Our cell-line group grows hundreds of small cultures by hand, and feeding and sampling take up most of the day. We need a benchtop microbioreactor workstation with its own pipetting robot and a pH analysis module beside it.

1. Volume: 100 systems a year.
2. Cultures: 24 single-use stirred vessels of 10 to 15 mL, in two groups of twelve. Each group has its own temperature and stirring speed. Users reorder vessels for every run.
3. Stirring: up to 2,000 rpm. Vessels must be opened, fed and sampled while stirring goes on.
4. Heat: up to 40 °C, with the vessels of a group within 1 K of each other.
5. Measurement: pH and dissolved oxygen in every vessel without drawing liquid. The module checks the pH of a drawn sample against buffers.
6. Gas: oxygen, nitrogen and carbon dioxide, dosed to each vessel separately at up to 1 mL/min. Our lines are 6 mm tube.
7. Robot: removes and replaces vessel caps, lifts plate lids of up to 0.2 kg, and doses up to 1 mL and up to 5 mL with disposable tips, which it also drops. A 20 µL dose may shift by no more than 5% if the tip dips 2 mm deeper.
8. Deck: eight places for microplates of 127.76 x 85.48 mm (ANSI/SLAS 1-2004). The 1 mL pipette reaches every well of a 96-well plate.
9. Pace: the robot crosses its full width in 3 s.
10. Loading: from an open front, with every connection of a group made without tools.
11. Space: 1,200 mm wide, 650 mm deep and 700 mm high, with module, cables and all movement included.
12. Mass: 65 kg at most.
13. Stop: one button halts all motion, while heat and gas carry on.
14. Supply: one 230 V socket, with a standard IEC C13 cord.

# The design

The hard part of this brief is the space round each vessel. The robot needs the top, the optical measurement needs a view of the culture, gas has to get in, and something must turn a stirrer at 2,000 rpm. I settle that first and let the rest of the machine follow.

**Twelve stirrers and a clear view from below**

The vessel is a narrow box, 14.6 x 28 mm inside and 59.7 deep. 15 mL stands about 41 mm high in it, which leaves headspace. Two rows of six vessels at 18 mm pitch make a group. Two dye spots in each floor report pH and oxygen, so one optical head on a small X-Y stage can read all 48 spots from below.

That rules out magnetic stirring from underneath, because the magnets would sit where the reader looks. A motor over each vessel would have to fit the 18 mm pitch and still leave the port free, and there would be 24 of them to control. I choose one flat motor per group, behind the vessels. Its belt turns two cranks of 2.5 mm throw, and these carry a plate round a small circle without turning it. Twelve pins in the plate turn twelve rotors, so every stirrer runs at the same speed.

The drive plate has a 105 x 33 mm window over the ports. At the limits of its orbit it still clears them by 0.5 mm as drawn, so caps can come off while the stirrers run. The ports' play in the clamp plate can take 0.3 mm of that, and the other fits still have to be added up.

Water takes little power. With a power number of 2, an 11.4 mm impeller at 33 rev/s needs 2 x 1000 x 33.3³ x 0.0114⁵ = 0.014 W. The motor's 0.05 N m is there for friction and starting.

Balance matters more. About 0.34 kg orbits at 2.5 mm, which gives 0.34 x 0.0025 x 209² = 37 N at full speed. Two brass half-discs on the cranks return about 29 N. They lie some 45 mm below the moving plates, so a rocking couple of 1.3 N m remains.

**One plate makes the connections**

The operator drops in the vessels, lays on the clamp plate and turns two thumb nuts. This joins the gas and the stirrers together. Stirrers stand at random angles, so tongue and rotor dogs both end in ridges that turn each other aside as the plate comes down. The drive plate follows with two more nuts.

Each vessel has three valves, one per gas, on a drilled manifold under the station. A 0.05 mm jewel orifice in each outlet passes roughly 15 mL/min at 0.2 bar, so a valve open for a fifteenth of the time gives 1 mL/min. Thin tubes run up to the frame, and channels under sponge seals lead on to the vessels.

Heat comes from a 40 W foil with a pad on each end of the aluminium vessel block. Warming 180 mL by 20 K takes 0.18 x 4190 x 20 = 15 kJ, or about 6 minutes, before losses and the block's own heat. Nylon washers 0.8 mm thick keep the block off the deck plate.

**A robot that leaves the front open**

A bridge on two side rails would be stiffer, but its front supports would stand where people load. I put one beam across the back and cantilever an arm forward from it. The arm is 19 x 64 mm aluminium plate on edge. With a 5 kg head 334 mm from the root it sags 50 x 334³ / (3 x 69,000 x 416,000) = 0.02 mm. The head's middle lies 45 mm beside the arm, and the twist of 50 x 45 x 357 / (26,000 x 120,000) = 0.00026 rad adds 0.04 mm at the lid lifter, so the arm itself doesn't call for a second support. Two profile rails 80 mm apart on the beam take the overhang. Head and arm make about 27 N m, or some 170 N on each of the four blocks.

- X: a belt moves 60 mm a turn, so the 1 N m motor gives 105 N at stall, and I rate it at 70. Accelerating 8 kg at 2 m/s² takes 16 N.
- Y: a rack lies under the arm's rail, and the motor rides in the head. 0.4 N m on a 9 mm pitch radius gives 44 N, rated 30, against 10 N for the head and a few newtons for its cable.
- Z: four slides 33 mm apart carry the 1 mL pipette, 5 mL pipette, decapper and lid lifter. Each has a 6 mm lead screw rated at 35 N. The heaviest, with a 0.2 kg lid, weighs about 4 N.

The travels come from the worst places. The 1 mL pipette reaches X 349 where the last well lies at 348.5, and Y 40 where the nearest lies at 40.5. At the other end, the 5 mL pipette needs X -34 to reach the tip stripper, and the travel stops at -35.

One plunger motor moves both pistons: 7 mm across for 1.15 mL and 16 mm for 6.0 mL, over 30 mm. The air shut in behind a small dose acts as a spring. I therefore use thick-walled shaft tube and 4 x 1 air tube, which holds the 1 mL line to about 3.4 mL. A millimetre of water shifts that by 3,400 x 9.8 / 101,000 = 0.33 µL.

**Making a hundred a year**

Frame parts are aluminium plate, laser-cut and then milled where a fit or a visible edge needs it. A hundred sets don't repay casting tools, and plate asks only for flat parts with screws into their edges. Steel would break the mass limit: the floor alone is 2.7 litres, so it would gain 14 kg. Covers are bent or rolled sheet. Vessels, caps and stirrers are moulded, because users reorder them for every run. That asks for draft, even walls and a place for the gate. Motors, rails, belts, valves, the vacuum and syringe pumps and the supply are bought.

**Wires, hoses and the stop**

A 24 V, 400 W supply feeds 8 A to the main board and 4 A to each station board, 384 W in all. The arm, head and reader motors hang on a separate rail behind a relay in the stop loop. The stirrers lose their enable signal with that rail, and the module's syringe pump is wired behind the button itself. Heaters and gas valves are not on it.

Four cables run along the beam in a chain. A second chain for the Y travel would ride along the arm over the open deck, so the head's feed is a coiled cable under the arm: 6.75 turns of 38 mm, about 800 mm of cable for 280 mm of travel. Air tubes loop over the head.

**Building and servicing it**

The floor takes the reader, supply and boards, then the cheeks and deck rails. Each station is built and can be tested on the bench. The second one slides 20 mm sideways on to three gas tubes in the first. Beam, arm and head follow, and the module plugs in last. The price is that work on the reader means taking out a station and the deck plate beside it.

**Checked against the brief**

- Vessels and groups: met, 24 in two groups with separate motors and heaters.
- Stirring: the drive is rated at 2,000 rpm. Access is met as drawn, but the window must grow if the fits use up its 0.5 mm. Friction, vibration, and finger-tight nuts on an orbiting plate, are to be tested.
- Temperature: to be tested. I estimate a spread of 0.2 K at 40 °C, but the heat losses behind that figure still have to be worked out.
- Measurement: all 48 spots are in reach; accuracy is to be tested. The module has buffers, a flow cell and an electrode, but a sample cup, its line and a place for the waste are missing and must be added.
- Gas: separate dosing is met, and three push-in inlets take the 6 mm lines; pulse accuracy is to be tested.
- Robot: both volumes lie within the pistons' sweep. Used tips come off at the stripper, but a bin to catch them is still missing. The dose shift is 0.66 µL in 20, or 3.3%, by estimate. Picking up and stripping tips, capping and lid lifting are to be tested.
- Deck: missed as it stands. The eight places have only locating pins, and the nests that hold a plate on them are still to be designed. Every well is in reach, with 0.5 mm to spare at the worst.
- Pace: met, 650 mm at 300 mm/s plus ramps is about 2.3 s.
- Loading: not shown yet. The nuts need no tools, but the rotors end up at random angles and nothing leads the twelve drive pins into their holes. The rotors need ramps round the holes, or a way to line them up by hand.
- Space: met as drawn, within about 1,150 x 570 x 620 mm. At full X travel the beam's cable loop swings out about 180 mm past the right end. The head passes only 4 mm over the module, which it overlaps by 21 mm, and a hand can be caught there. The module must move 50 mm to the left and the cable loop must be shortened to end inside the head's travel, which makes the whole about 1,120 mm wide.
- Mass: 55 kg by estimate as drawn, to be weighed with the guards, brakes, plate nests and tip bin in place.
- Stop: missed as it stands. The button cuts or disables every drive, but axes and stirrers run on for a moment, which is to be tested, and the Z slides have no brake. A screw that climbs 6 mm a turn doesn't lock itself, so each Z motor needs a brake that grips without power. The vacuum pump stops too, so a held lid or cap may drop; the pump, its valves and their control need a feed outside the stop loop. The open front also leaves the moving head unguarded. It needs clear guards round its sweep and a front door that cuts the arm and head motors but not the stirrers, with a cover over the orbiting plates that leaves only the ports open, all within the 80 mm of width, depth and height, and 10 kg still free.
- Supply: met for the workstation and its module, with a C14 inlet. The control computer is separate, and its own supply takes a second socket. The buyer must say whether one socket has to serve both; the workstation would then need a mains outlet.
- Volume: the processes suit 100 a year; not costed.

**Still to be drawn**

None of the changes asked for under Space and Stop is in the model that follows, and neither are the plate nests, the tip bin, the sample cup with its line, the place for the waste and the drive pins' lead-in. All of them hold up its release.

design.py (build123d, millimetres) builds the pieces and their assembly, and ends with product, the parts list, where each made piece names the folder of its shop programs. Its other words: bodies: what moves as one, the first standing still; joins: how the copies of a body hold; joints: a tree, each at 0 in the pose drawn; loops: pins that close a linkage; couples: gears, screws, belts and cables; cables: drawn only; order: each copy with the way it comes from, and how far; show: about six seconds of the product at work; yearly: how many are made in a year; spec: the ratings, loads, sizes and flows of such a product; drives: what moves each axis; tools: tool points with their payload. Part 1 of 5:

FILE: design.py
"""Benchtop microbioreactor workstation for 24 vessels, with its pH analysis module."""

import math
from dataclasses import dataclass
from functools import cache

from build123d import *


# ---------------------------------------------------------------- stock and standards
SHEET, STRIP, T3, T5, T6, T8, T9, T12, T16, T19, T25 = 1.52, 1.9, 3.04, 4.76, 6.35, 7.94, 9.53, 12.7, 15.88, 19.05, 25.4
CAP, BUTTON, SUNK, GRUB, ROD = "ISO4762", "ISO7380", "ISO10642", "ISO4026", "ROD"
PITCH = {2.5: 0.45, 3: 0.5, 4: 0.7, 5: 0.8, 6: 1, 8: 1.25}
CLEARANCE = {2.5: 2.9, 3: 3.4, 4: 4.5, 5: 5.5}
COUNTERBORE = {2.5: 5.1, 3: 6.2, 4: 7.8, 5: 9.5}
CAP_HEAD = {2.5: 4.5, 3: 5.5, 4: 7, 5: 8.5}
HEX_KEY = {2.5: 2, 3: 2.5, 4: 3, 5: 4, 6: 5, 8: 6}
PRESS, BEARING_PRESS = 0.02, 0.01  # dowel holes are reamed and bearing seats bored this much under
SEAT_684, SEAT_686 = 9 - BEARING_PRESS, 13 - BEARING_PRESS
SLIP, LEAD_IN = 0.02, 0.4  # a journal slides into its bearing with this play, and is set with retaining compound
CRANK_PIN, CRANK_SHAFT, CRANK_WEB, PIN_SHOULDER = 4 - SLIP, 6 - SLIP, 14, (5.4, 0.6)  # bearings 684 and F686
WAYS = {"+X": (1, 0, 0), "-X": (-1, 0, 0), "+Y": (0, 1, 0), "-Y": (0, -1, 0), "+Z": (0, 0, 1), "-Z": (0, 0, -1)}


def grid(us, vs):
    return [(u, v) for v in vs for u in us]


def about(middle, half):
    return middle - half, middle + half


def row(middle, pitch, count):
    return [middle + pitch * (k - (count - 1) / 2) for k in range(count)]


def ring(centre, radius, count, start=0):
    turns = [math.radians(start + 360 * k / count) for k in range(count)]
    return [(centre[0] + radius * math.cos(a), centre[1] + radius * math.sin(a)) for a in turns]


def on(way, level, spots, along=None):
    """Places on the face at level that looks that way. A spot is (y, z), (x, z) or (x, y); along is where local x points."""
    k = "XYZ".index(way[1])
    along = WAYS[along or ("+Y" if k == 0 else "+X")]
    return [Plane((*spot[:k], level, *spot[k:]), x_dir=along, z_dir=WAYS[way]).location for spot in spots]


@dataclass
class Screws:
    """Like screws with their holes. seats: where the heads bear; grip: from there to the tapped piece;
    sunk: depth of the counterbore; through: thickness of the tapped piece, if the hole runs through it."""

    name: str
    kind: str
    d: float
    length: float
    seats: list
    grip: float = 0
    sunk: float = 0
    through: float = 0
    every = []

    def __post_init__(self):
        Screws.every.append(self)

    def fitted(self, frames=(Location(),)):
        return [frame * seat * make_screw(self.kind, self.d, self.length) for frame in frames for seat in self.seats]


@dataclass(frozen=True)
class Guide:
    """A miniature profile rail and its block, to catalogue sizes."""

    rail_w: float
    rail_h: float
    pitch: float
    rows: tuple
    screw: float
    seat: float
    block_w: float
    block_l: float
    height: float
    across: float
    along: float
    thread: float


MGN9 = Guide(9, 6.5, 20, (0,), 3, 3, 20, 28.9, 10, 15, 10, 3.5)
MGN12 = Guide(12, 8, 25, (0,), 3, 3.5, 27, 34.7, 13, 20, 15, 4)
MGW15 = Guide(42, 9.5, 40, (-11.5, 11.5), 4, 5, 60, 54.8, 16, 45, 20, 4.8)


@dataclass(frozen=True)
class Frame:
    """A NEMA motor face: square, pilot, hole square, screw, and the depth of its thread; with none, the flange has plain holes."""

    size: float
    pilot: float
    holes: float
    screw: float
    thread: float

    def spots(self, u=0, v=0):
        return grid(about(u, self.holes / 2), about(v, self.holes / 2))


NEMA11, NEMA17, NEMA23 = Frame(28, 22, 23, 2.5, 4.5), Frame(42, 22, 31, 3, 5.5), Frame(56.4, 38.1, 47.14, 4, 0)
MOTOR_FLANGE = 5  # of the NEMA 23 motor
LEAD_SCREW, LEAD, PLUNGER_LEAD = 6, 6, 1  # Tr6 screws
NUT_BARREL, NUT_LENGTH, NUT_FLANGE, NUT_HOLES = 10, 10, 3, 8
SENSOR_SEAT, STANDOFF, BOARD, BOARD_EDGE = 4, 8, 1.6, 4
CLIP_BORE, CLIP_REACH, CLIP_TAB, GROMMET = 6, 8, 2, 8

# ---------------------------------------------------------------- base
HALF, DEPTH, DECK, SKIRT, FOOT = 380, 400, 124, 18, 20
INSIDE, UNDER, FLOOR, REAR = HALF - T12, DECK - T6, FOOT + T9, DEPTH - SHEET
CORNER, CREASE, FASCIA_FOOT, FASCIA_LEAN, SEAM = 10, 64, 32, 7, 0.4
POST_FRONT, POST_FOOT, POST_KNEE = 347, 322, (190, 205)
POST_ROOT = 3.5  # a cutter's radius where the post meets the deck
BEAM_BOTTOM, BEAM_TOP = 268, 422
FLOOR_MID, RAIL_MID = FOOT + T9 / 2, UNDER - T19 / 2
RAIL_Y = (T12 + T19 / 2, REAR - T19 / 2)
STATION_X, STATION_Y, STATION_PITCH = (-173, 0), 200, 173
STATIONS = [Pos(x, STATION_Y, DECK) for x in STATION_X]
PLACES = grid((154, 299), (72, 172, 272))  # for microplates of 127.76 x 85.48, ANSI/SLAS 1-2004
PLATE_PLACE_Y, PLACE_PIN, PLACE_PIN_SPAN, PLACE_PIN_LENGTH = -128, 5, 45, 14
PLACE_PINS = [(x + side, y) for x, y in PLACES for side in about(0, PLACE_PIN_SPAN)]
STATION_PINS = grid(about(0, PLACE_PIN_SPAN), [PLATE_PLACE_Y])
FEET = grid((-340, 0, 340), (40, 370))
FAN, FAN_SIZE, FAN_DEPTH, FAN_HOLES, GUARD = (97, 73), 60, 25, 25, 1.6
FAN_SPOTS = grid(about(FAN[0], FAN_HOLES), about(FAN[1], FAN_HOLES))
PANEL_Y, PANEL_Z, SOCKETS, SOCKET_THREAD = (141, 217), (66, 106), grid((160, 179, 198), [86]), 12
INLET, INLET_CUT, INLET_HOLES = (289, 88), (29, 14), 34  # IEC 60320 C14
GAS_INLETS, VENTS = grid([360], (52, 72, 92)), [(70, 77), (185, 77)]
BOSSES, BOSS, BOSS_STUD, BOSS_HOLE = grid((44, 277), [50]), (20, 12), 11, (6.6, 7)
STRIPPER_X, STRIPPER_Y, STRIPPER_TOP, FORK, FORK_NOTCH = (-345, -294.2), (270, 295.4), 226, 3, (-267, 205)
NOTCH_WIDE, NOTCH_NARROW, PRONG = 14.2, 7.3, 13.5  # for the two mandrels
STRIPPER_HOLES = grid((-335, -304), [sum(STRIPPER_Y) / 2])
SUPPLY, REGULATORS = (225, 215), grid([230], row(335, 35, 3))
MAIN_BOARD_AT, MAIN_BOARD, MAIN_BOARD_PROP = (-235, 56), (170, 74), (-11, 18)
STATION_BOARD_Y, STATION_BOARD = 346, (150, 76)
EARTH_STUD, CHEEK_EARTH = (345, 310), (330, 45)
DECK_HOLE = ((-335, -305), (348, 374))  # the X motor's cable


def corners(size, centre=(0, 0)):
    return grid(about(centre[0], size[0] / 2 - BOARD_EDGE), about(centre[1], size[1] / 2 - BOARD_EDGE))


def both_cheeks(sunk, spots):
    return on("-X", sunk - HALF, spots) + on("+X", HALF - sunk, spots)


MAIN_BOARD_HOLES = [*corners(MAIN_BOARD), MAIN_BOARD_PROP]
BASE_POSTS = [(MAIN_BOARD_AT[0] + x, MAIN_BOARD_AT[1] + y) for x, y in MAIN_BOARD_HOLES] + [p for x in STATION_X for p in corners(STATION_BOARD, (x, STATION_BOARD_Y))]
PANEL_X = (-310, -130, 130, 310)
FLOOR_SCREWS = Screws("Floor screw", CAP, 4, 16, both_cheeks(4.7, grid(row(198, 100, 4), [FLOOR_MID])), 8, 4.7)
RAIL_SCREWS = Screws("Deck rail screw", CAP, 5, 16, both_cheeks(5.7, grid(RAIL_Y, [RAIL_MID])), 7, 5.7)
FASCIA_SCREWS = Screws("Front panel screw", CAP, 4, 25, on("+Y", T12 + T19, grid(PANEL_X, [RAIL_MID])), T19)
KICK_SCREWS = Screws("Kick strip screw", BUTTON, 3, 8, on("-Y", T12 - SHEET, grid((-340, 0, 340), [FLOOR_MID])), SHEET)
REAR_SCREWS = Screws("Rear panel screw", BUTTON, 3, 8, on("+Y", DEPTH, grid((-250, 40, 320), (FLOOR_MID, RAIL_MID))), SHEET)
DECK_SCREWS = Screws("Deck screw", SUNK, 4, 12, on("+Z", DECK, grid((-343, -275, 101, 343), RAIL_Y)), T6)
STATION_SCREWS = Screws("Station screw", SUNK, 4, 12, on("+Z", 0, grid(about(0, 70), [y - STATION_Y for y in RAIL_Y])), T6)
FAN_SCREWS = Screws("Fan screw", BUTTON, 4, 45, on("-X", -HALF - GUARD, FAN_SPOTS), GUARD + T12)
PANEL_SCREWS = Screws("Socket panel screw", BUTTON, 3, 8, on("-X", -HALF - T3, grid((145, 213), (70, 102))), T3)
INLET_SCREWS = Screws("Inlet screw", BUTTON, 3, 8, on("+X", HALF + 3, grid(about(INLET[0], INLET_HOLES), [INLET[1]])), 3)
SUPPLY_SCREWS = Screws("Supply screw", CAP, 4, 14, on("-Z", FOOT, grid(about(SUPPLY[0], 75), about(SUPPLY[1], 25))), T9)
REGULATOR_SCREWS = Screws("Regulator screw", CAP, 4, 16, on("-Z", FOOT, REGULATORS), T9)
EARTH_SCREW = Screws("Earth screw", CAP, 4, 10, on("+Z", FLOOR + 1, [EARTH_STUD]), 1, through=T9)
CHEEK_EARTH_SCREW = Screws("Cheek earth screw", CAP, 4, 8, on("-X", INSIDE - 1, [CHEEK_EARTH]), 1)
BASE_BOARD_SCREWS = Screws("Base board screw", BUTTON, 3, 6, on("+Z", FLOOR + STANDOFF + BOARD, BASE_POSTS), BOARD)
STRIPPER_FOOT_SCREWS = Screws("Stripper post screw", CAP, 4, 14, on("-Z", UNDER, STRIPPER_HOLES), T6)
STRIPPER_SCREWS = Screws("Stripper screw", SUNK, 4, 20, on("+Z", STRIPPER_TOP + FORK + T9, STRIPPER_HOLES), FORK + T9)

# ---------------------------------------------------------------- beam and X axis
X_RANGE = (-35, 615)
BEAM_FACE, STRIP_FACE = DEPTH - T16, POST_FRONT - STRIP
SLOTS, SLOT, RIB = (350.5, 390.5), 9, 7.5
STRIPS = [(BEAM_BOTTOM, SLOTS[0] - SLOT / 2), (SLOTS[0] + SLOT / 2, SLOTS[1] - SLOT / 2), (SLOTS[1] + SLOT / 2, BEAM_TOP)]
BAR_Z = (BEAM_BOTTOM + T6 / 2, BEAM_TOP - T6 / 2)
X_RAIL_Z, X_RAIL_LENGTH, X_RAIL_HOLES = (312, 392), 730, 29  # the lower rail
CARRIAGE_X, CARRIAGE_HALF, CARRIAGE_Z, RIB_FRONT = -290, 38, (298, 406), 341.5
CARRIAGE_BACK, X_BLOCKS = BEAM_FACE - MGN12.height, about(CARRIAGE_X, 20.5)
X_MOTOR, X_IDLER, X_BELT_Z = (-338.5, 369.5), (353, 369.5), 281.5
X_PULLEY, X_BELT_W, X_BELT_T, X_PER_TURN = 18.34, 9, 1.2, 60  # HTD 3M, 20 teeth
CARRIAGE_FRONT = X_MOTOR[1] - X_PULLEY / 2 - X_BELT_T
FINGER_X, FINGER_BOTTOM, FINGER_RECESS = (CARRIAGE_X, CARRIAGE_X + 14.5), 276.5, 288
TOOTH_GROOVES, TOOTH_W, TOOTH_H = row(sum(FINGER_X) / 2, 3, 4), 2, 1.2  # for the belt's teeth
POST_RIGHT, POST_FACE, MOTOR_PLATE = -294, 338.5, BEAM_BOTTOM - T9
DUCT_X, DUCT_DEPTH, DUCT_BOTTOM = (-346, -300), 13, 66
TRAY_BACK, TRAY_TOP, TRAY = 417, 456, BEAM_TOP + SHEET
CHAIN_X, CHAIN_Y, CHAIN_HEIGHT, CHAIN_LINK = (-290, 10), 405, 29, 20
BEAM_MID = DEPTH - T16 / 2
BAR_X = (-250, -80, 90, 260)
X_SENSOR, BEAM_HOLE = (-350, 373.5), (-340.5, 362)  # an upper block passes the sensor 1 away

BEAM_SCREWS = Screws("Beam screw", CAP, 5, 20, both_cheeks(5.7, grid([BEAM_MID], (285, 345, 405))), 7, 5.7)
BAR_SCREWS = Screws("Beam bar screw", CAP, 3, 25, on("+Y", DEPTH, grid(BAR_X, BAR_Z)), T16)
X_RAIL_SCREWS = Screws("X rail screw", CAP, 3, 10, on("-Y", BEAM_FACE - MGN12.seat, grid([-350, *row(25, 100, 6), 350], X_RAIL_Z)), MGN12.seat)
STRIP_END_SCREWS = Screws("Strip end screw", BUTTON, 3, 8, on("-Y", STRIP_FACE, grid(about(0, HALF - T12 / 2), (275, 339, 361, 380, 408))), STRIP)
STRIP_SCREWS = Screws("Strip screw", BUTTON, 3, 8, on("-Y", STRIP_FACE, grid((-170, 0, 170), BAR_Z)), STRIP)
MOTOR_PLATE_SCREWS = Screws("X motor plate screw", CAP, 4, 14, on("-X", 4.7 - HALF, grid(about(X_MOTOR[1], 12), [MOTOR_PLATE + T9 / 2])), 8, 4.7)
MOTOR_TIE_SCREW = Screws("X motor tie screw", CAP, 4, 16, on("-Z", MOTOR_PLATE, [(-302.5, BEAM_MID)]), T9)
X_MOTOR_SCREWS = Screws("X motor screw", CAP, 4, 12, on("-Z", MOTOR_PLATE - MOTOR_FLANGE, NEMA23.spots(*X_MOTOR)), MOTOR_FLANGE, through=T9)
X_PULLEY_SCREW = Screws("X pulley set screw", GRUB, 4, 6, on("+X", X_MOTOR[0] + 9.5, [(X_MOTOR[1], X_BELT_Z - 9.5)]))
IDLER_SCREW = Screws("Idler screw", CAP, 5, 16, on("-Z", BEAM_BOTTOM, [X_IDLER]), T6)
X_BLOCK_SCREWS = Screws("X block screw", CAP, 3, 10, on("-Y", CARRIAGE_BACK - 7, [p for x, z in grid(X_BLOCKS, X_RAIL_Z) for p in grid(about(x, MGN12.along / 2), about(z, MGN12.across / 2))]), 7, 5)
JAW_SCREWS = Screws("Belt jaw screw", CAP, 3, 8, on("-Y", CARRIAGE_FRONT - T3, grid(about(sum(FINGER_X) / 2, 4), [292])), T3, through=CARRIAGE_BACK - CARRIAGE_FRONT)
POST_SCREWS = Screws("Post cover screw", BUTTON, 3, 8, on("+X", POST_RIGHT, grid((358, 381), [MOTOR_PLATE + T9 / 2])), SHEET)
DUCT_SCREWS = Screws("Duct screw", BUTTON, 3, 8, on("+Y", DEPTH + SHEET, grid((DUCT_X[0] - 8, DUCT_X[1] + 8), (328, 376))), SHEET)
TRAY_SCREWS = Screws("Tray screw", BUTTON, 3, 8, on("+Z", TRAY, grid((-355, -120, 120, 355), [BEAM_MID])), SHEET)
CHAIN_SCREWS = Screws("Chain screw", BUTTON, 3, 10, on("+Z", TRAY + 2, grid((CHAIN_X[0] + 10, CHAIN_X[1] - 10), [BEAM_MID])), SHEET + 2)
X_SENSOR_SCREW = Screws("X sensor screw", CAP, 3, 10, on("-Y", BEAM_FACE - SENSOR_SEAT, [X_SENSOR]), SENSOR_SEAT)

# ---------------------------------------------------------------- arm and Y axis
Y_RANGE = (-280, 0)
ARM_LEFT, ARM_Z, ARM_TIP, ARM_CAP = -326, (341, 405), -65, 8
ARM_RIGHT, ARM_ROOT, ARM_END = ARM_LEFT + T19, RIB_FRONT - T9, ARM_TIP + ARM_CAP
ARM_MID = ARM_LEFT + T19 / 2
Y_RAIL_Z, Y_RAIL_LENGTH, Y_RAIL_HOLES, Y_BLOCK = 383, 340, 9, 254.5
Y_RAIL_MID = ARM_END + Y_RAIL_LENGTH / 2
MODULE, PINION_TEETH, BACKLASH, PINION_FACE, PINION_HUB, PINION_BORE = 1, 18, 0.08, 7.5, (14, 6.5), 5.02
RACK_W, RACK_H, RACK_LINE, RACK_Y = 7.938, 9.525, 343, (-48, 270)
Y_MOTOR = (248, RACK_LINE - MODULE * PINION_TEETH / 2)
RACK_GAPS = [Y_MOTOR[0] + math.pi * MODULE * k for k in range(-93, 7)]
PINION_X = ARM_RIGHT + 0.95
Y_BUFFER, Y_PAD, Y_FLAG, FLAG_HEIGHT = (289, Y_RAIL_Z), (-300, 357.5), (ARM_MID, 282), 10
TERMINAL = (-314, TRAY + 0.5 + CHAIN_HEIGHT / 2)
FEED_COIL, COIL_R, COIL_TURNS = (-331, 313), 19, 6.75  # the head's feed is a retractile cable, coiled along y under the arm
EAR_LEFT, EAR_Z = FEED_COIL[0] - COIL_R - 4, (ARM_Z[0], ARM_Z[0] + 12)  # on the arm's foot, for the clip at the coil's fixed end
EAR_CLIP = (FEED_COIL[0] - COIL_R + CLIP_REACH, sum(EAR_Z) / 2)

ROOT_SCREWS = Screws("Arm root screw", CAP, 5, 16, on("+Y", RIB_FRONT - 5.53, grid([ARM_MID], row(sum(ARM_Z) / 2, 21, 3))), 4, 5.53)
FOOT_SCREWS = Screws("Arm foot screw", CAP, 4, 14, on("-Y", ARM_ROOT + 4.53, grid((-290, -260), SLOTS)), 5, 4.53)
Y_RAIL_SCREWS = Screws("Y rail screw", CAP, 4, 12, on("+X", ARM_RIGHT + MGW15.seat, grid(row(Y_RAIL_MID, MGW15.pitch, Y_RAIL_HOLES), [Y_RAIL_Z + r for r in MGW15.rows])), MGW15.seat)
RACK_SCREWS = Screws("Rack screw", BUTTON, 3, 14, on("+X", ARM_RIGHT + RACK_W, grid(row(sum(RACK_Y) / 2, 95, 4), [RACK_LINE + 5])), RACK_W)
ARM_CAP_SCREWS = Screws("Arm cap screw", SUNK, 3, 14, on("-Y", ARM_TIP, grid([ARM_MID], (358, 383))), ARM_CAP)
PINION_SCREW = Screws("Pinion set screw", GRUB, 3, 4, on("-Z", Y_MOTOR[1] - 6, [(PINION_X + PINION_FACE + PINION_HUB[1] / 2, Y_MOTOR[0])]))
TERMINAL_SCREWS = Screws("Terminal screw", CAP, 3, 12, on("-Y", ARM_ROOT + 3.53, grid(about(TERMINAL[0], 7), [TERMINAL[1]])), 6, 3.53)
EAR_CLIP_SCREW = Screws("Ear clip screw", BUTTON, 3, 8, on("-Y", ARM_ROOT - CLIP_TAB, [EAR_CLIP]), CLIP_TAB, through=T9)

# ---------------------------------------------------------------- head, Z axes and plunger
Z_RANGE, PLUNGER_RANGE, OVER_FREE_DECK = (-150, 0), (-30, 0), 420
HEAD_X, HEAD_Y, HEAD_TOP, HEAD_R = (-403, -140), (220, 336), 524, 24
HEAD_SKIRT, HEAD_BOTTOM, HEAD_STEP, HEAD_SEAM = 244, 277, -240, -328
HEAD_LAMP = (-317, 263)
SPINE_FRONT, SPINE_X, SHELF, HEAD_FLOOR = 272, (-388, -146), 474, 281
SPINE_BACK, SHELF_TOP = SPINE_FRONT + T6, SHELF + T6
SADDLE_LEFT, SADDLE_Z = ARM_RIGHT + MGW15.height, (308, 448)
TOOL_X, TOOL_Y, SCREW_Y = row(-216.5, 33, 4), 320, 300  # 1 mL, 5 mL, decapper, lid lifter
TOOLS = [Pos(x, 0, 0) for x in TOOL_X]
Z_BLOCK, Z_RAIL_MID, Z_RAIL_LENGTH, Z_RAIL_HOLES, Z_SCREW_LENGTH = 456, 381, 185, 9, 199
SLIDER_FACE, SLIDER_WALL, SLIDER_ARM, SLIDER_HALF = SPINE_BACK + MGN9.height, 5, (436, 446), 13
SHAFT, SHAFT_SEAT, SHAFT_BORE, LONG_SHAFT, SHORT_SHAFT = 9.525, 9.555, 4.725, 180, 130
LONG_SHAFT_BORE = 2.725  # thick-walled tube, which keeps the 1 mL pipette's air cushion small
SHAFT_ENDS, SHAFT_LENGTHS = (365, 365, 298, 290), (LONG_SHAFT, SHORT_SHAFT, LONG_SHAFT, LONG_SHAFT)  # the decapper parks above a lid on the cups
CUP_X, CUP_BAR_X, CUP_BAR_Z, CUP_PASSAGE, CUP_BAR_BORE = about(0, 13), about(0, 19.5), (279, 299), 286, 9.6
MANDREL_LENGTH, DECAPPER_LENGTH, TOOL_STUD, AIR_WAY = 22, 23, 8, 2.7
COLLAR, TIP_RIM = 3, 10  # the stripper's fork enters between the two
YOKE_RAIL_X, YOKE_SCREW_X, YOKE_BLOCK, YOKE_RAIL_MID, YOKE_RAIL_LENGTH, YOKE_ARM = -375, -352, 446, 431, 75, (458, 468)
PISTONS, PISTON_LENGTH, PUMP_X, PUMP_HEIGHT, PUMP_BORE = ((16, -322), (7, -303)), 46, (-335, -293), 45, 35
CORD, GROOVE, GROOVE_W = 1.5, 1.25, 1.9  # O-ring and its groove
HEAD_BOARD_AT, HEAD_BOARD, VACUUM_PUMP = (-219, 415), (112, 102), (-190, 330)
HEAD_SENSORS = [(x + 15, 448) for x in TOOL_X] + [(YOKE_RAIL_X + 15, 440), (ARM_MID - 9, 420)]  # four Z, plunger, Y
SENSOR_HOLES = [(x + 16.5, 420) for x in TOOL_X[:3]] + [(TOOL_X[3] + 13.5, 420), (YOKE_RAIL_X + 17, 412)]
TUBE_BUSH = 12  # lines the shelf where the tools' tubes run through it
YOKE_STOP, FEED_CLIP = (YOKE_RAIL_X + 8.5, 397.8), (-345, 421)
COIL_CLIP = (-348, FEED_COIL[1] + COIL_R - CLIP_REACH)  # holds the coil's moving end behind the spine, so the cable lies still in its window
HEAD_MOTORS = grid([*TOOL_X, YOKE_SCREW_X], [SCREW_Y])
HEAD_PLATES_Z = (HEAD_FLOOR + T6 / 2, SHELF + T6 / 2)

Y_BLOCK_SCREWS = Screws("Y block screw", CAP, 4, 10, on("+X", SADDLE_LEFT + 6, grid(about(Y_BLOCK, MGW15.along / 2), about(Y_RAIL_Z, MGW15.across / 2))), 6, 3.53)
Y_MOTOR_SCREWS = Screws("Y motor screw", CAP, 3, 10, on("-X", SADDLE_LEFT + 3.53, NEMA17.spots(*Y_MOTOR)), 6, 3.53)
SADDLE_SCREWS = Screws("Saddle screw", CAP, 4, 12, on("+Y", SPINE_BACK, grid([SADDLE_LEFT + T9 / 2], (328, 424, 440))), T6)
SHELF_SCREWS = Screws("Shelf screw", CAP, 3, 12, on("+Z", SHELF_TOP, grid((-360, -300, -183), [SPINE_FRONT + T6 / 2])), T6)
HEAD_FLOOR_SCREWS = Screws("Head floor screw", CAP, 3, 12, on("-Z", HEAD_FLOOR, grid((-360, -300, -183), [SPINE_FRONT + T6 / 2])), T6)
Z_RAIL_SCREWS = Screws("Z rail screw", CAP, 3, 8, on("+Y", SPINE_BACK + MGN9.seat, grid([0], row(Z_RAIL_MID - 20, 60, 3))), MGN9.seat, through=T6)
Z_BLOCK_SCREWS = Screws("Z block screw", CAP, 3, 8, on("+Y", SLIDER_FACE + SLIDER_WALL, grid(about(0, MGN9.across / 2), about(Z_BLOCK, MGN9.along / 2))), SLIDER_WALL)
Z_NUT_SCREWS = Screws("Z nut screw", CAP, 3, 10, on("-Z", SLIDER_ARM[0] - NUT_FLANGE, grid(about(0, NUT_HOLES), [SCREW_Y])), NUT_FLANGE, through=NUT_LENGTH)
SHAFT_SCREW = Screws("Z shaft set screw", GRUB, 4, 5, on("+Y", TOOL_Y + SHAFT / 2 + 5, [(0, sum(SLIDER_ARM) / 2)]))
HEAD_MOTOR_SCREWS = Screws("Head motor screw", CAP, 2.5, 10, on("-Z", SHELF, [p for at in HEAD_MOTORS for p in NEMA11.spots(*at)]), T6)
YOKE_RAIL_SCREWS = Screws("Yoke rail screw", CAP, 3, 8, on("+Y", SPINE_BACK + MGN9.seat, grid([YOKE_RAIL_X], row(YOKE_RAIL_MID, MGN9.pitch, 4)[:2])), MGN9.seat, through=T6)
YOKE_SCREWS = Screws("Yoke screw", CAP, 3, 8, on("+Y", SLIDER_FACE + SLIDER_WALL, grid(about(YOKE_RAIL_X, MGN9.across / 2), about(YOKE_BLOCK, MGN9.along / 2))), SLIDER_WALL)
YOKE_NUT_SCREWS = Screws("Yoke nut screw", CAP, 3, 10, on("-Z", YOKE_ARM[0] - NUT_FLANGE, grid([YOKE_SCREW_X], about(SCREW_Y, NUT_HOLES))), NUT_FLANGE, through=NUT_LENGTH)
PISTON_SCREWS = Screws("Piston screw", CAP, 3, 16, on("-Z", YOKE_ARM[0], [(x, SCREW_Y) for _, x in PISTONS]), NUT_LENGTH)
PUMP_SCREWS = Screws("Pump block screw", CAP, 3, 12, on("-Z", SHELF, grid([-311.5], about(SCREW_Y, 8.5))), T6)
HEAD_SENSOR_SCREWS = Screws("Head sensor screw", CAP, 3, 10, on("+Y", SPINE_BACK + SENSOR_SEAT, HEAD_SENSORS), SENSOR_SEAT, through=T6)
VACUUM_SCREWS = Screws("Vacuum pump screw", CAP, 3, 8, on("-Y", SPINE_FRONT - 3, grid([VACUUM_PUMP[0] + 6], about(VACUUM_PUMP[1], 21))), 3, through=T6)
FEED_CLIP_SCREW = Screws("Feed clip screw", BUTTON, 3, 8, on("-Y", SPINE_FRONT - CLIP_TAB, [FEED_CLIP]) + on("+Y", SPINE_BACK + CLIP_TAB, [COIL_CLIP]), CLIP_TAB, through=T6)
HEAD_BOARD_SCREWS = Screws("Head board screw", BUTTON, 3, 6, on("-Y", SPINE_FRONT - STANDOFF - BOARD, corners(HEAD_BOARD, HEAD_BOARD_AT)), BOARD)
CUP_BAR_SCREW = Screws("Cup bar set screw", GRUB, 3, 3, on("+Y", TOOL_Y + SHAFT / 2 + 3, [(0, CUP_BAR_Z[1] - 4.5)]))
CUP_BAR_PLUG = Screws("Cup bar plug", GRUB, 4, 3, on("-X", CUP_BAR_X[0], [(TOOL_Y, CUP_PASSAGE)]))
COVER_SCREWS = Screws("Head cover screw", BUTTON, 3, 8, on("-Y", HEAD_Y[0], grid(about(HEAD_SEAM, 8), HEAD_PLATES_Z)) + [
    seat for way, x in zip(("-X", "+X"), HEAD_X) for seat in on(way, x, list(zip((262, 300), HEAD_PLATES_Z)))], SHEET)

# ---------------------------------------------------------------- optical reader
READER_X_RANGE, READER_Y_RANGE = (0, 300), (-30, 30)
READER = (-236, STATION_Y)
READER_RAIL_MID, READER_RAIL_LENGTH, READER_RAIL_HOLES = -85, 350, 14
READER_SCREW, READER_MOTOR_X, READER_END_X = (120, 55), -275, 88
READER_PLATE = (FLOOR + MGN12.height, FLOOR + MGN12.height + 6)
READER_WALL, READER_BLOCK, READER_CROSS_MID, READER_CROSS_LENGTH = (250, 256), STATION_Y - 16, 184.5, 95
READER_BASE, READER_TOP, READER_HOOD = READER_PLATE[1] + MGN9.height, 97, 12
READER_AXIS_Z, READER_BOARD = 70.5, (50, 44)
READER_SENSORS = [(READER[0] - 23, STATION_Y - 18.5), (READER[0] + 15, 222)]
HOOD_HOLES, HOOD_ROOM, DETECTOR_Y, LAMPS_Y, FILTER = about(0, 10), 8, 3.3, -3.7, (6.9, 1)
NUT_POST_TOP, READER_CLIPS = READER_SCREW[1] + 10, [(READER[0], 129), (-86, 80)]  # on the carriage, and on the floor at mid-travel

READER_RAIL_SCREWS = Screws("Reader rail screw", CAP, 3, 10, on("+Z", FLOOR + MGN12.seat, grid([row(READER_RAIL_MID, MGN12.pitch, READER_RAIL_HOLES)[k] for k in (2, 6, 10, 13)], [STATION_Y])), MGN12.seat, through=T9)
BRACKET_SCREWS = Screws("Reader bracket screw", CAP, 4, 16, on("-Z", FOOT, grid((READER_MOTOR_X + T9 / 2, READER_END_X + T9 / 2), about(READER_SCREW[0], 7))), T9)
READER_X_MOTOR_SCREWS = Screws("Reader X motor screw", CAP, 3, 14, on("+X", READER_MOTOR_X + T9, NEMA17.spots(*READER_SCREW)), T9)
READER_BLOCK_SCREWS = Screws("Reader carriage screw", CAP, 3, 6, on("+Z", READER_PLATE[0] + 3, grid(about(READER[0], MGN12.along / 2), about(STATION_Y, MGN12.across / 2))), 3, 3)
READER_CROSS_SCREWS = Screws("Reader cross rail screw", CAP, 3, 8, on("+Z", READER_PLATE[1] + MGN9.seat, grid([READER[0]], about(READER_CROSS_MID, 2 * MGN9.pitch))), MGN9.seat, through=6)
READER_X_NUT_SCREWS = Screws("Reader X nut screw", CAP, 3, 10, on("-X", READER[0] - NUT_LENGTH / 2 - NUT_FLANGE, grid(about(READER_SCREW[0], NUT_HOLES), [READER_SCREW[1]])), NUT_FLANGE, through=NUT_LENGTH)
READER_Y_MOTOR_SCREWS = Screws("Reader Y motor screw", CAP, 2.5, 10, on("-Y", READER_WALL[0], NEMA11.spots(READER[0], READER_AXIS_Z)), 6)
READER_SLIDER_SCREWS = Screws("Reader slider screw", CAP, 3, 8, on("+Z", READER_BASE + SLIDER_WALL, grid(about(READER[0], MGN9.across / 2), about(READER_BLOCK, MGN9.along / 2))), SLIDER_WALL)
READER_Y_NUT_SCREWS = Screws("Reader Y nut screw", CAP, 3, 10, on("+Y", STATION_Y + NUT_LENGTH / 2 + NUT_FLANGE, grid(about(READER[0], NUT_HOLES), [READER_AXIS_Z])), NUT_FLANGE, through=NUT_LENGTH)
HOOD_SCREWS = Screws("Hood screw", CAP, 3, 16, on("+Z", READER_TOP + BOARD + READER_HOOD - 3.5, [(READER[0] + x, STATION_Y) for x in HOOD_HOLES]), READER_HOOD - 3.5 + BOARD, 3.5)
CARRIAGE_CLIP_SCREW = Screws("Carriage clip screw", BUTTON, 3, 6, on("+Z", NUT_POST_TOP + CLIP_TAB, READER_CLIPS[:1]), CLIP_TAB)
FLOOR_CLIP_SCREW = Screws("Floor clip screw", BUTTON, 3, 8, on("+Z", FLOOR + CLIP_TAB, READER_CLIPS[1:]), CLIP_TAB, through=T9)
READER_X_SENSOR_SCREW = Screws("Reader X sensor screw", CAP, 3, 10, on("+Z", FLOOR + SENSOR_SEAT, READER_SENSORS[:1]), SENSOR_SEAT, through=T9)
READER_Y_SENSOR_SCREW = Screws("Reader Y sensor screw", CAP, 3, 8, on("+Z", READER_PLATE[1] + SENSOR_SEAT, READER_SENSORS[1:]), SENSOR_SEAT, through=6)

# ---------------------------------------------------------------- vessel: origin under the stirrer, +y toward the port
VESSEL_W, VESSEL_L, VESSEL_DEPTH, VESSEL_WALL, VESSEL_MID, VESSEL_R = 14.6, 28, 59.7, 1.1, 2, 3
DRAFT = 0.6
RIM = VESSEL_DEPTH + VESSEL_WALL
LID, FLANGE = RIM + 1.4, (8.8, 15.8)
PORT_Y, PORT, PORT_BORE, PORT_HEIGHT, GAS_Y, SPARGE, SPARGE_HEAD = 11, 9, 6.6, 22, -9.3, 1.6, 2.6
IMPELLER, IMPELLER_Z, BLADE, BLADE_PITCH = 11.4, 13, 1, 45
STIRRER, STIRRER_HEAD, PIVOT, TONGUE, TONGUE_ROOF = 3, 5, 1.8, 1.6, (1.5, 2.4)  # the roof's eaves and ridge, over the vessel's top
GATE_LAND = (0.5, 1.4)  # a flat for the gate in the middle of the ridge, clear of the rotor's dogs: half its thickness, and its width
SPOTS, CAP_DEPTH, CAP_WALL, GATE_RECESS = (7.5, 13), 20, 0.8, 0.6

# ---------------------------------------------------------------- culture station: origin on the deck amid the vessels
VESSEL_X, VESSEL_ROW, THROW = row(0, 18, 6), 20, 2.5
STIRRERS = grid(VESSEL_X, about(0, VESSEL_ROW))
VESSELS = [Pos(x, y, 0) * Rot(0, 0, 0 if y < 0 else 180) for x, y in STIRRERS]
PORTS = grid(VESSEL_X, about(0, VESSEL_ROW - PORT_Y))
GAS_IN, GAS_OUT, GAS_WAY, NIPPLE = 38.5, VESSEL_ROW - GAS_Y, 2.5, 7
RESTRICTOR = (0.05, 0.25)  # the jewel orifice in each outlet of the manifold, across and long
GAS_PORTS = grid(VESSEL_X, about(0, GAS_IN))
BLOCK_HALF, BLOCK_BODY, BLOCK_FLOOR, BLOCK_WINDOW = (67.5, 35.3), 55.5, 2, (57, 42.5)
HEATER, HEATER_PAD, HEATER_STRIP = 1.4, (32, (1, T16 - 1)), (5, 13)  # thickness; a pad's half length and its levels; the strip's levels
BLOCK_FEET, HEAT_BREAK = grid(about(0, 62), about(0, 20)), 0.8  # nylon washers keep the block's heat out of the deck
FRAME_HALF, FRAME_Y, FRAME_UNDER, FRAME_WINDOW = 77, (-56, 165), LID - T12, (55.5, 35)
POSTS, POST, POST_BORE = grid(about(0, 69), (-48, 157)), 9.525, 4.725
FRONT_PANE, SIDE_PANE, PANE_MID = 4, 3, LID - T12 / 2
CLAMP_HALF, CLAMP_TOP, CLAMP_STUDS = (80, 55), LID + T8, grid(about(0, 72), [0])
SEAL, SEAL_RECESS, SEAL_HALF, UPPER_SEAL, LOWER_SEAL = 3, 2, 60, (26, 53), (26, 42)  # sponge, squeezed by a third
SEAL_NIB, SEAL_GRIP, SEAL_NIB_X = 5, 0.5, row(0, 36, 3)  # nibs wedge the port seal in its recess, so it stays in when the plate is lifted
COVER_EDGE, COVER_SCREW_Y, ISLAND = 44, 36, 6
ROTOR, ROTOR_STUB, ROTOR_STEP, PIN, PIN_LENGTH = 9, 7, 1.3, 2.5, 12
ROTOR_SOCKET, DOG, DOG_GAP, DOG_ROOF = (5.4, 2.8), 1.2, 2.4, 0.7  # two dogs in a round socket take the stirrer's tongue at any angle
ORBIT_HOLE = 8.4  # in the clamp cover: it clears the drive pin's orbit, and keeps the rotor in
DRIVE_TOP = 74
DRIVE_HALF, TONGUE_HALF, TONGUE_END, TONGUE_STUDS = (64, 31), 36, 88, grid(about(0, 29), [80])
COVER_HALF, COVER_Y = 68.5, (59, 153)
CRANKS, STIR_MOTOR, STIR_BELT_Z, STIR_PULLEY, STIR_BELT_W = grid(about(0, 42), [95]), (0, 135), 37, 12.22, 6  # GT2, 20 teeth
MOTOR_BRIDGE, WEIGHT_Z, WEIGHT_R = 30, (23, 31), 20
MANIFOLD_MID, MANIFOLD_HALF, MANIFOLD_Y, GALLERY_Y, GALLERY_Z, OUTLET_Z = 4.5, 62, (105, 148), row(128, 12, 3), -20, -10.5
VALVE_X, MANIFOLD_BOTTOM = row(MANIFOLD_MID, 9, 12), -T6 - T25
STATION_HOLE = (40, 157)  # motor and heater cables
THUMB_NUT = (14, 11)

POST_TIE_SCREWS = Screws("Frame screw", CAP, 4, 60, on("+Z", 54.5, POSTS), 54.5, LID - 54.5, T6)
BLOCK_SCREWS = Screws("Vessel block screw", CAP, 4, 16, on("+Z", 11, BLOCK_FEET), 11, T16 - 11, T6)
MANIFOLD_SCREWS = Screws("Manifold screw", CAP, 3, 12, on("+Z", 0, grid(about(MANIFOLD_MID, 58), [GALLERY_Y[2] - 6])), T6)
VALVE_SCREWS = Screws("Valve screw", CAP, 3, 8, on("-Z", MANIFOLD_BOTTOM - 4, grid(about(MANIFOLD_MID, 58), [y - 5 for y in GALLERY_Y])), 4)
BRIDGE_SCREWS = Screws("Motor bridge screw", BUTTON, 3, 6, on("+Z", SHEET, grid(about(0, 36), [STIR_MOTOR[1]])), SHEET, through=T6)
STIR_MOTOR_SCREWS = Screws("Stirrer motor screw", BUTTON, 3, 5, on("+Z", MOTOR_BRIDGE, ring(STIR_MOTOR, 12, 3, 90)), SHEET)
STIR_PULLEY_SCREWS = Screws("Stirrer pulley set screw", GRUB, 3, 5, [seat for x, y in CRANKS + [STIR_MOTOR] for seat in on("-Y", y - 8, [(x, STIR_BELT_Z + 8)])])
WEIGHT_SCREWS = Screws("Counterweight set screw", GRUB, 3, 4, [seat for x, y in CRANKS for seat in on("+X", x + 7, [(y, sum(WEIGHT_Z) / 2)])])
SIDE_PANE_SCREWS = Screws("Side pane screw", BUTTON, 3, 8, [seat for way, side in (("-X", -1), ("+X", 1)) for seat in on(way, side * (FRAME_HALF + SIDE_PANE), grid((-25, 45), [PANE_MID]))], SIDE_PANE)
HOUSING_SCREWS = Screws("Housing screw", BUTTON, 3, 6, [seat for way, side in (("-X", -1), ("+X", 1)) for seat in on(way, side * (FRAME_HALF + SHEET), grid((75, 140), [PANE_MID]))], SHEET)
CLAMP_COVER_SCREWS = Screws("Clamp cover screw", BUTTON, 3, 6, on("+Z", CLAMP_TOP + SHEET, grid((-66, 0, 66), about(0, COVER_SCREW_Y))), SHEET, through=T8)
FRAME_STUDS = Screws("Clamp stud", ROD, 4, 28, on("+Z", LID + 20, CLAMP_STUDS), 20)
DRIVE_STUDS = Screws("Drive stud", ROD, 4, 20, on("+Z", DRIVE_TOP + 14, TONGUE_STUDS), 14, through=T6)
GALLERY_PLUGS = Screws("Gallery plug", GRUB, 8, 6, on("-X", MANIFOLD_MID - MANIFOLD_HALF, grid(GALLERY_Y, [GALLERY_Z])))
PANE_KNOBS = on("-Y", FRAME_Y[0] - FRONT_PANE, grid(about(0, 30), [PANE_MID]))
ORBIT = Pos(THROW, 0, 0)

# ---------------------------------------------------------------- analysis module: origin on the bench under its middle
MODULE_AT = Pos(-505, 333, 0)
BOX_HALF, BOX_R, BOX_SEAM, BOX_TOP, BOX_SHELF = (88, 93), 20, 170, 240, 161
BOX_FLOOR = FOOT + T6
BOX_FEET = grid(about(0, 62), about(0, 67))
SYRINGE_X, SYRINGE_HALF, SYRINGE_Y, VALVE_Z, SYRINGE_RANGE = -10, 22.5, -105, 138, (-30, 0)
STOP_BUTTON, STOP_THREAD, LAMP_THREAD = (44, 78), 16, 8
GREEN_LAMPS, RED_LAMP, LIQUID_PORTS = [(58, 211), (42, 186)], (42, 148), grid([59], row(128, 16, 4))
GLANDS = grid((20, 50), [60])
BOX_BOARD_AT, BOX_BOARD, CELL_AT, CELL = (50, 10), (60, 90), (-60, -20), (24, 30, 36)
BOTTLES, BOTTLE = grid(about(0, 30), [20]), 46
BOX_HOLES = [(50, -55)]  # wires and tubes

SHELL_SCREWS = Screws("Module shell screw", BUTTON, 3, 8, on("+Y", BOX_HALF[1], grid(about(0, 50), (FOOT + T6 / 2, BOX_SHELF + 4))) + on("+X", BOX_HALF[0], grid([-55], (FOOT + T6 / 2, BOX_SHELF + 4))), SHEET)
SYRINGE_SCREWS = Screws("Syringe pump screw", CAP, 4, 12, on("-Z", FOOT, grid([SYRINGE_X], (-70, 0))), T6)
CELL_SCREWS = Screws("Flow cell screw", CAP, 3, 14, on("-Z", FOOT, grid([CELL_AT[0]], about(CELL_AT[1], 10))), T6)
BOX_BOARD_SCREWS = Screws("Module board screw", BUTTON, 3, 6, on("+Z", BOX_FLOOR + STANDOFF + BOARD, corners(BOX_BOARD, BOX_BOARD_AT)), BOARD)

# ---------------------------------------------------------------- where the plugs stand on the boards
MAIN_PLUGS = {"supply": (76, -8), "head": (-56, 28), "X motor": (-26, 28), "X home": (-9, 29), "reader X motor": (4, 29), "reader Y motor": (19, 29), "reader X home": (32, 29),
              "reader Y home": (42, 29), "reader": (56, 29), "stations": (71, 29), "link": (-66, -29), "module power": (-53.25, -29), "module bus": (-38, -29), "fan": (-26, -29)}
HEAD_AXES, HEAD_HOMES = ("plunger", "Z1", "Z2", "Z3", "Z4"), ("plunger", "Y", "Z1", "Z2", "Z3", "Z4")
HEAD_PLUGS = {**{f"{axis} motor": (x, 43) for axis, x in zip(HEAD_AXES, row(0, 19, 5))}, **{f"{axis} home": (x, -43) for axis, x in zip(HEAD_HOMES, row(0, 15, 6))},
              "feed": (-42, -31), "Y motor": (-16, -31), "lamp": (4, -31), "vacuum": (38, -31)}
STATION_PLUGS = {**{f"valves {k + 1}": (x, -28) for k, x in enumerate(row(0, 40, 3))}, "stirrer": (30, 14), "heater": (50, 14), "supply": (60, 29), "bus in": (-60, 30), "bus out": (-46, 30)}
BOX_PLUGS = {"power": (-12, 38), "bus": (4, 38), "pump": (-19, 26), "electrode": (-22, -26), "stop": (-15, -38), "lamp 1": (16, -38), "lamp 2": (7, -38), "lamp 3": (-3, -38)}
READER_PLUG, HEAD_PLUG_PITCH = (0, -16), 7.62


# ================================================================ sketches and features
def rect(us, vs, r=0):
    with BuildSketch(mode=Mode.PRIVATE) as sketch:
        with Locations((sum(us) / 2, sum(vs) / 2)):
            w, h = abs(us[1] - us[0]), abs(vs[1] - vs[0])
            RectangleRounded(w, h, r) if r else Rectangle(w, h)
    return sketch.sketch


def outline(points):
    """A closed outline through (u, v), or (u, v, corner radius)."""
    with BuildSketch(mode=Mode.PRIVATE) as sketch:
        with BuildLine():
            Polyline([p[:2] for p in points], close=True)
        make_face()
        for u, v, r in (p for p in points if len(p) == 3):
            fillet(sketch.vertices().sort_by_distance((u, v, 0))[0], r)
    return sketch.sketch


def discs(d, spots):
    with BuildSketch(mode=Mode.PRIVATE) as sketch:
        with Locations(*spots):
            Circle(d / 2)
    return sketch.sketch


def slots(length, width, spots, angle=0):
    with BuildSketch(mode=Mode.PRIVATE) as sketch:
        with Locations(*spots):
            SlotOverall(length, width, rotation=angle)
    return sketch.sketch


def hexagon(flats):
    with BuildSketch(mode=Mode.PRIVATE) as sketch:
        RegularPolygon(flats / 2, 6, major_radius=False)
    return sketch.sketch


def folded(line, r=SHEET, t=SHEET):
    """The section of a sheet that follows line in right-angled bends of inside radius r; the metal lies on its left."""
    ways = [(Vector(*b) - Vector(*a)).normalized() for a, b in zip(line, line[1:])]
    lefts = [Vector(-w.Y, w.X) * t for w in ways]
    shifts = [lefts[0], *(a + b for a, b in zip(lefts, lefts[1:])), lefts[-1]]
    turns = [None, *(a.cross(b).Z > 0 for a, b in zip(ways, ways[1:])), None]
    near = [p if left is None else (*p, r + t * left) for p, left in zip(line, turns)]
    far = [(p[0] + s.X, p[1] + s.Y, *(() if left is None else (r + t * (not left),))) for p, s, left in zip(line, shifts, turns)]
    return outline(near + far[::-1])


def pad(axis, span, sketch, mode=Mode.ADD):
    """Extrudes a sketch along an axis between two levels. Its (u, v) are (y, z), (x, z) or (x, y)."""
    plane = {"X": Plane.YZ.offset(span[0]), "Y": Plane.XZ.offset(-span[0]), "Z": Plane.XY.offset(span[0])}[axis]
    extrude(plane * sketch, amount=span[1] - span[0], dir=WAYS["+" + axis], mode=mode)


def cut(axis, span, sketch):
    pad(axis, span, sketch, Mode.SUBTRACT)


def spun(profile, mode=Mode.ADD):
    """Revolves (radius, z) points about Z."""
    revolve(Plane.XZ * outline(profile), Axis.Z, mode=mode)


def tapered(sketch, z, height, mode=Mode.ADD, draft=DRAFT):
    """A moulded boss or core: the sketch at z, narrowing along the height."""
    extrude(Plane.XY.offset(z) * sketch, amount=abs(height), dir=(0, 0, math.copysign(1, height)), taper=draft, mode=mode)


@cache
def hole_tool(*profile):
    with BuildPart(mode=Mode.PRIVATE) as tool:
        spun([(0, profile[0][1]), *profile] + [(0, profile[-1][1])] * (profile[-1][0] > 0))
    return tool.part


def holes(places, *profile):
    """A stepped hole, as (radius, z) points, down from each place."""
    with Locations(*places):
        add(hole_tool(*profile), mode=Mode.SUBTRACT)


def drilled(places, d, depth):
    holes(places, (d / 2, 0), (d / 2, -depth), (0, -depth - 0.3 * d))

def tapped(places, d, depth, through=False, start=0):
    """A thread; a blind one is drilled two pitches deeper."""
    core, floor = (d - PITCH[d]) / 2, -start - depth - 2 * PITCH[d]
    tail = () if through else ((core, -start - depth), (core, floor), (0, floor - 0.6 * core))
    holes(places, (d / 2, -start), (d / 2, -start - depth), *tail)


def within(frames, seats):
    return [frame * seat for frame in frames for seat in seats]


def clear_for(*sets):
    """Clearance holes, with their counterbores and countersinks."""
    for s in sets:
        r = CLEARANCE[s.d] / 2
        if s.kind == SUNK:
            mouth = [(1.125 * s.d, 0), (r, r - 1.125 * s.d)]
        else:
            mouth = [(COUNTERBORE[s.d] / 2, s.sunk), (COUNTERBORE[s.d] / 2, 0)] * bool(s.sunk) + [(r, 0)]
        holes(s.seats, *mouth, (r, -s.grip))


def tap_for(*sets, frames=(Location(),)):
    """Threads that run 1.5 pitches past the screws' tips."""
    for s in sets:
        depth = s.through or math.ceil(2 * (s.length - s.grip + 1.5 * PITCH[s.d])) / 2
        tapped(within(frames, s.seats), s.d, depth, bool(s.through), s.grip)


def nut_seat(place):
    holes(place, (NUT_BARREL / 2 + 0.05, 0), (NUT_BARREL / 2 + 0.05, -NUT_LENGTH))


# ================================================================ base
def make_floor():
    with BuildPart() as part:
        pad("Z", (FOOT, FLOOR), rect(about(0, INSIDE), (T12, REAR)))
        tap_for(FLOOR_SCREWS, KICK_SCREWS, REAR_SCREWS, EARTH_SCREW, READER_RAIL_SCREWS, READER_X_SENSOR_SCREW, FLOOR_CLIP_SCREW)
        clear_for(SUPPLY_SCREWS, REGULATOR_SCREWS, BRACKET_SCREWS)
        tapped(on("+Z", FLOOR, FEET), 6, T9, through=True)
        tapped(on("+Z", FLOOR, BASE_POSTS), 3, T9, through=True)
    return part.part


def cheek(span):
    """What both side cheeks share: the base's end and the post, in one plate."""
    pad("X", span, outline([(T12, SKIRT), (DEPTH, SKIRT, 3), (DEPTH, BEAM_TOP), (POST_FRONT, BEAM_TOP), (POST_FRONT, POST_KNEE[1], 10),
                            (POST_FOOT, POST_KNEE[0], 10), (POST_FOOT, UNDER, POST_ROOT), (T12, UNDER)]))
    clear_for(FLOOR_SCREWS, RAIL_SCREWS, BEAM_SCREWS)
    tap_for(STRIP_END_SCREWS)
    tapped(on("+X", span[1], BOSSES), 8, T12, through=True)


def make_left_cheek():
    span = (-HALF, -INSIDE)
    with BuildPart() as part:
        cheek(span)
        cut("X", span, discs(FAN_SIZE - 4, [FAN]))
        cut("X", span, rect((PANEL_Y[0] + 9, PANEL_Y[1] - 9), (PANEL_Z[0] + 8, PANEL_Z[1] - 8), 7))
        clear_for(FAN_SCREWS, MOTOR_PLATE_SCREWS)
        tap_for(PANEL_SCREWS)
    return part.part


def make_right_cheek():
    span = (INSIDE, HALF)
    with BuildPart() as part:
        cheek(span)
        cut("X", span, rect(about(INLET[0], INLET_CUT[0]), about(INLET[1], INLET_CUT[1]), 3))
        cut("X", span, discs(6.6, [p for vent in VENTS for p in [vent, *ring(vent, 11, 6), *ring(vent, 22, 12)]]))
        tapped(on("+X", HALF, GAS_INLETS), 8, T12, through=True)
        tap_for(INLET_SCREWS, CHEEK_EARTH_SCREW)
    return part.part


def deck_rail(y):
    pad("X", about(0, INSIDE), rect(about(y, T19 / 2), (UNDER - T19, UNDER)))
    tap_for(RAIL_SCREWS, DECK_SCREWS)
    tap_for(STATION_SCREWS, frames=STATIONS)


def make_front_rail():
    with BuildPart() as part:
        deck_rail(RAIL_Y[0])
        clear_for(FASCIA_SCREWS)
    return part.part


def make_rear_rail():
    with BuildPart() as part:
        deck_rail(RAIL_Y[1])
        tap_for(REAR_SCREWS)
    return part.part


def make_front_panel():
    with BuildPart() as part:
        pad("Z", (FASCIA_FOOT, UNDER), outline([(-HALF, T12), (-HALF, 0, CORNER), (HALF, 0, CORNER), (HALF, T12)]))
        cut("X", about(0, HALF), outline([(0, CREASE), (0, FASCIA_FOOT), (FASCIA_LEAN, FASCIA_FOOT)]))
        tap_for(FASCIA_SCREWS)
    return part.part


def make_kick_strip():
    with BuildPart() as part:
        pad("Y", (T12 - SHEET, T12), rect(about(0, HALF), (SKIRT, FASCIA_FOOT - SEAM), 1))
        clear_for(KICK_SCREWS)
    return part.part


def make_rear_panel():
    span = (REAR, DEPTH)
    with BuildPart() as part:
        pad("Y", span, rect(about(0, INSIDE - SEAM), (SKIRT, UNDER - SEAM), 1))
        cut("Y", span, slots(40, 4, grid(row(200, 9, 16), [65]), 90))
        cut("Y", span, rect((DUCT_X[0] + 3, DUCT_X[1] - 3), (DUCT_BOTTOM - 8, DUCT_BOTTOM + 26), 5))
        clear_for(REAR_SCREWS)
    return part.part


def side_deck(side, inner):
    """A deck plate from its seam at inner out over a cheek, notched for the post."""
    edge, notch, step = side * HALF, side * (INSIDE - SEAM), POST_FOOT - POST_ROOT - SEAM
    pad("Z", (UNDER, DECK), outline([(inner, 0), (edge, 0, CORNER), (edge, step, 1), (notch, step, POST_ROOT), (notch, DEPTH), (inner, DEPTH)]))
    clear_for(DECK_SCREWS)


def make_left_deck():
    with BuildPart() as part:
        side_deck(-1, STATION_X[0] - STATION_PITCH / 2 - SEAM / 2)
        cut("Z", (UNDER, DECK), rect(*DECK_HOLE, 5))
        clear_for(STRIPPER_FOOT_SCREWS)
    return part.part


def make_right_deck():
    with BuildPart() as part:
        side_deck(1, STATION_X[1] + STATION_PITCH / 2 + SEAM / 2)
        cut("Z", (UNDER, DECK), discs(PLACE_PIN - PRESS, PLACE_PINS))
    return part.part


def make_socket_panel():
    span = (-HALF - T3, -HALF)
    with BuildPart() as part:
        pad("X", span, rect(PANEL_Y, PANEL_Z, 2))
        cut("X", span, discs(SOCKET_THREAD, SOCKETS))  # M12 x 1
        clear_for(PANEL_SCREWS)
    return part.part


def stud(d, length):
    """Profile points of a threaded stud under a shoulder at z = 0: tip chamfer, thread, relief."""
    p, r = PITCH[d], d / 2
    return [(r - 0.7 * p, -length), (r, 0.7 * p - length), (r, -2), (r - 0.75 * p, -2), (r - 0.75 * p, 0)]


def make_lifting_boss():
    r, height = BOSS[0] / 2, BOSS[1]
    with BuildPart() as part:
        spun([(0, -BOSS_STUD), *stud(8, BOSS_STUD), (r, 0), (r, height - 1), (r - 1, height), (0, height)])
        drilled(on("+Z", height, [(0, 0)]), *BOSS_HOLE)
    return part.part


def make_stripper_post():
    with BuildPart() as part:
        pad("Z", (DECK, STRIPPER_TOP), rect(STRIPPER_X, STRIPPER_Y))
        tap_for(STRIPPER_FOOT_SCREWS, STRIPPER_SCREWS)
    return part.part


def make_stripper_fork():
    """A mandrel is led into its step of the notch, and the tip drops off as it rises."""
    (x, y), (left, right), back, wide, narrow = FORK_NOTCH, STRIPPER_X, STRIPPER_Y[1], NOTCH_WIDE / 2, NOTCH_NARROW / 2
    notch = [(wide + 3, y - 12, 1), (wide, y - 8, 2), (wide, y - 1, 2), (narrow, y + 3, 2), (narrow, y + 13, 3.5)]
    with BuildPart() as part:
        pad("Z", (STRIPPER_TOP, STRIPPER_TOP + FORK), outline([
            (left, back, 3), (left, y + 10, 10), (left + 25, y - 12, 10), *((x - u, *rest) for u, *rest in notch), *((x + u, *rest) for u, *rest in notch[::-1]),
            (x + PRONG, y - 12, 1.5), (x + PRONG, y + 30, 10), (right, back, 3)]))
        clear_for(STRIPPER_SCREWS)
    return part.part


def make_stripper_plate():
    (x, y), (left, right), back = FORK_NOTCH, STRIPPER_X, STRIPPER_Y[1]
    with BuildPart() as part:
        pad("Z", (STRIPPER_TOP + FORK, STRIPPER_TOP + FORK + T9), outline([
            (left, back, 3), (left, y + 35, 10), (left + 20, y + 15.5, 10), (x + PRONG, y + 15.5, 4), (x + PRONG, y + 30, 10), (right, back, 3)]))
        clear_for(STRIPPER_SCREWS)
    return part.part


# ================================================================ beam and X axis
def make_beam_plate():
    with BuildPart() as part:
        pad("Y", (BEAM_FACE, DEPTH), rect(about(0, INSIDE), (BEAM_BOTTOM, BEAM_TOP)))
        cut("Y", (BEAM_FACE, DEPTH), discs(9, [BEAM_HOLE]))
        clear_for(BAR_SCREWS)
        tap_for(BEAM_SCREWS, X_RAIL_SCREWS, MOTOR_TIE_SCREW, DUCT_SCREWS, TRAY_SCREWS, CHAIN_SCREWS, X_SENSOR_SCREW)
    return part.part


def make_top_bar():
    with BuildPart() as part:
        pad("Z", (BEAM_TOP - T6, BEAM_TOP), rect(about(0, INSIDE - SEAM), (POST_FRONT, BEAM_FACE)))
        tap_for(BAR_SCREWS, STRIP_SCREWS)
    return part.part


def make_bottom_bar():
    span = (BEAM_BOTTOM, BEAM_BOTTOM + T6)
    with BuildPart() as part:
        pad("Z", span, rect((X_MOTOR[0] + 17, INSIDE - SEAM), (POST_FRONT, BEAM_FACE)))
        cut("Z", span, slots(11, 5.6, [X_IDLER]))  # the belt is tensioned here
        tap_for(BAR_SCREWS, STRIP_SCREWS)
    return part.part


def cover_strip(k):
    with BuildPart() as part:
        pad("Y", (STRIP_FACE, POST_FRONT), rect(about(0, HALF), STRIPS[k], 1))
        clear_for(STRIP_END_SCREWS, STRIP_SCREWS)
    return part.part


def make_lower_strip():
    return cover_strip(0)


def make_middle_strip():
    return cover_strip(1)


def make_upper_strip():
    return cover_strip(2)


def make_x_motor_plate():
    span, right, front, back = (MOTOR_PLATE, BEAM_BOTTOM), POST_RIGHT - SHEET, POST_FACE + SHEET + SEAM, REAR - SEAM
    with BuildPart() as part:
        pad("Z", span, outline([(-INSIDE, front), (right, front, 3), (right, back, 3), (-INSIDE, back)]))
        cut("Z", span, discs(NEMA23.pilot + 0.3, [X_MOTOR]))  # NEMA 23 pilot
        clear_for(MOTOR_TIE_SCREW)
        tap_for(X_MOTOR_SCREWS, MOTOR_PLATE_SCREWS, POST_SCREWS)
    return part.part
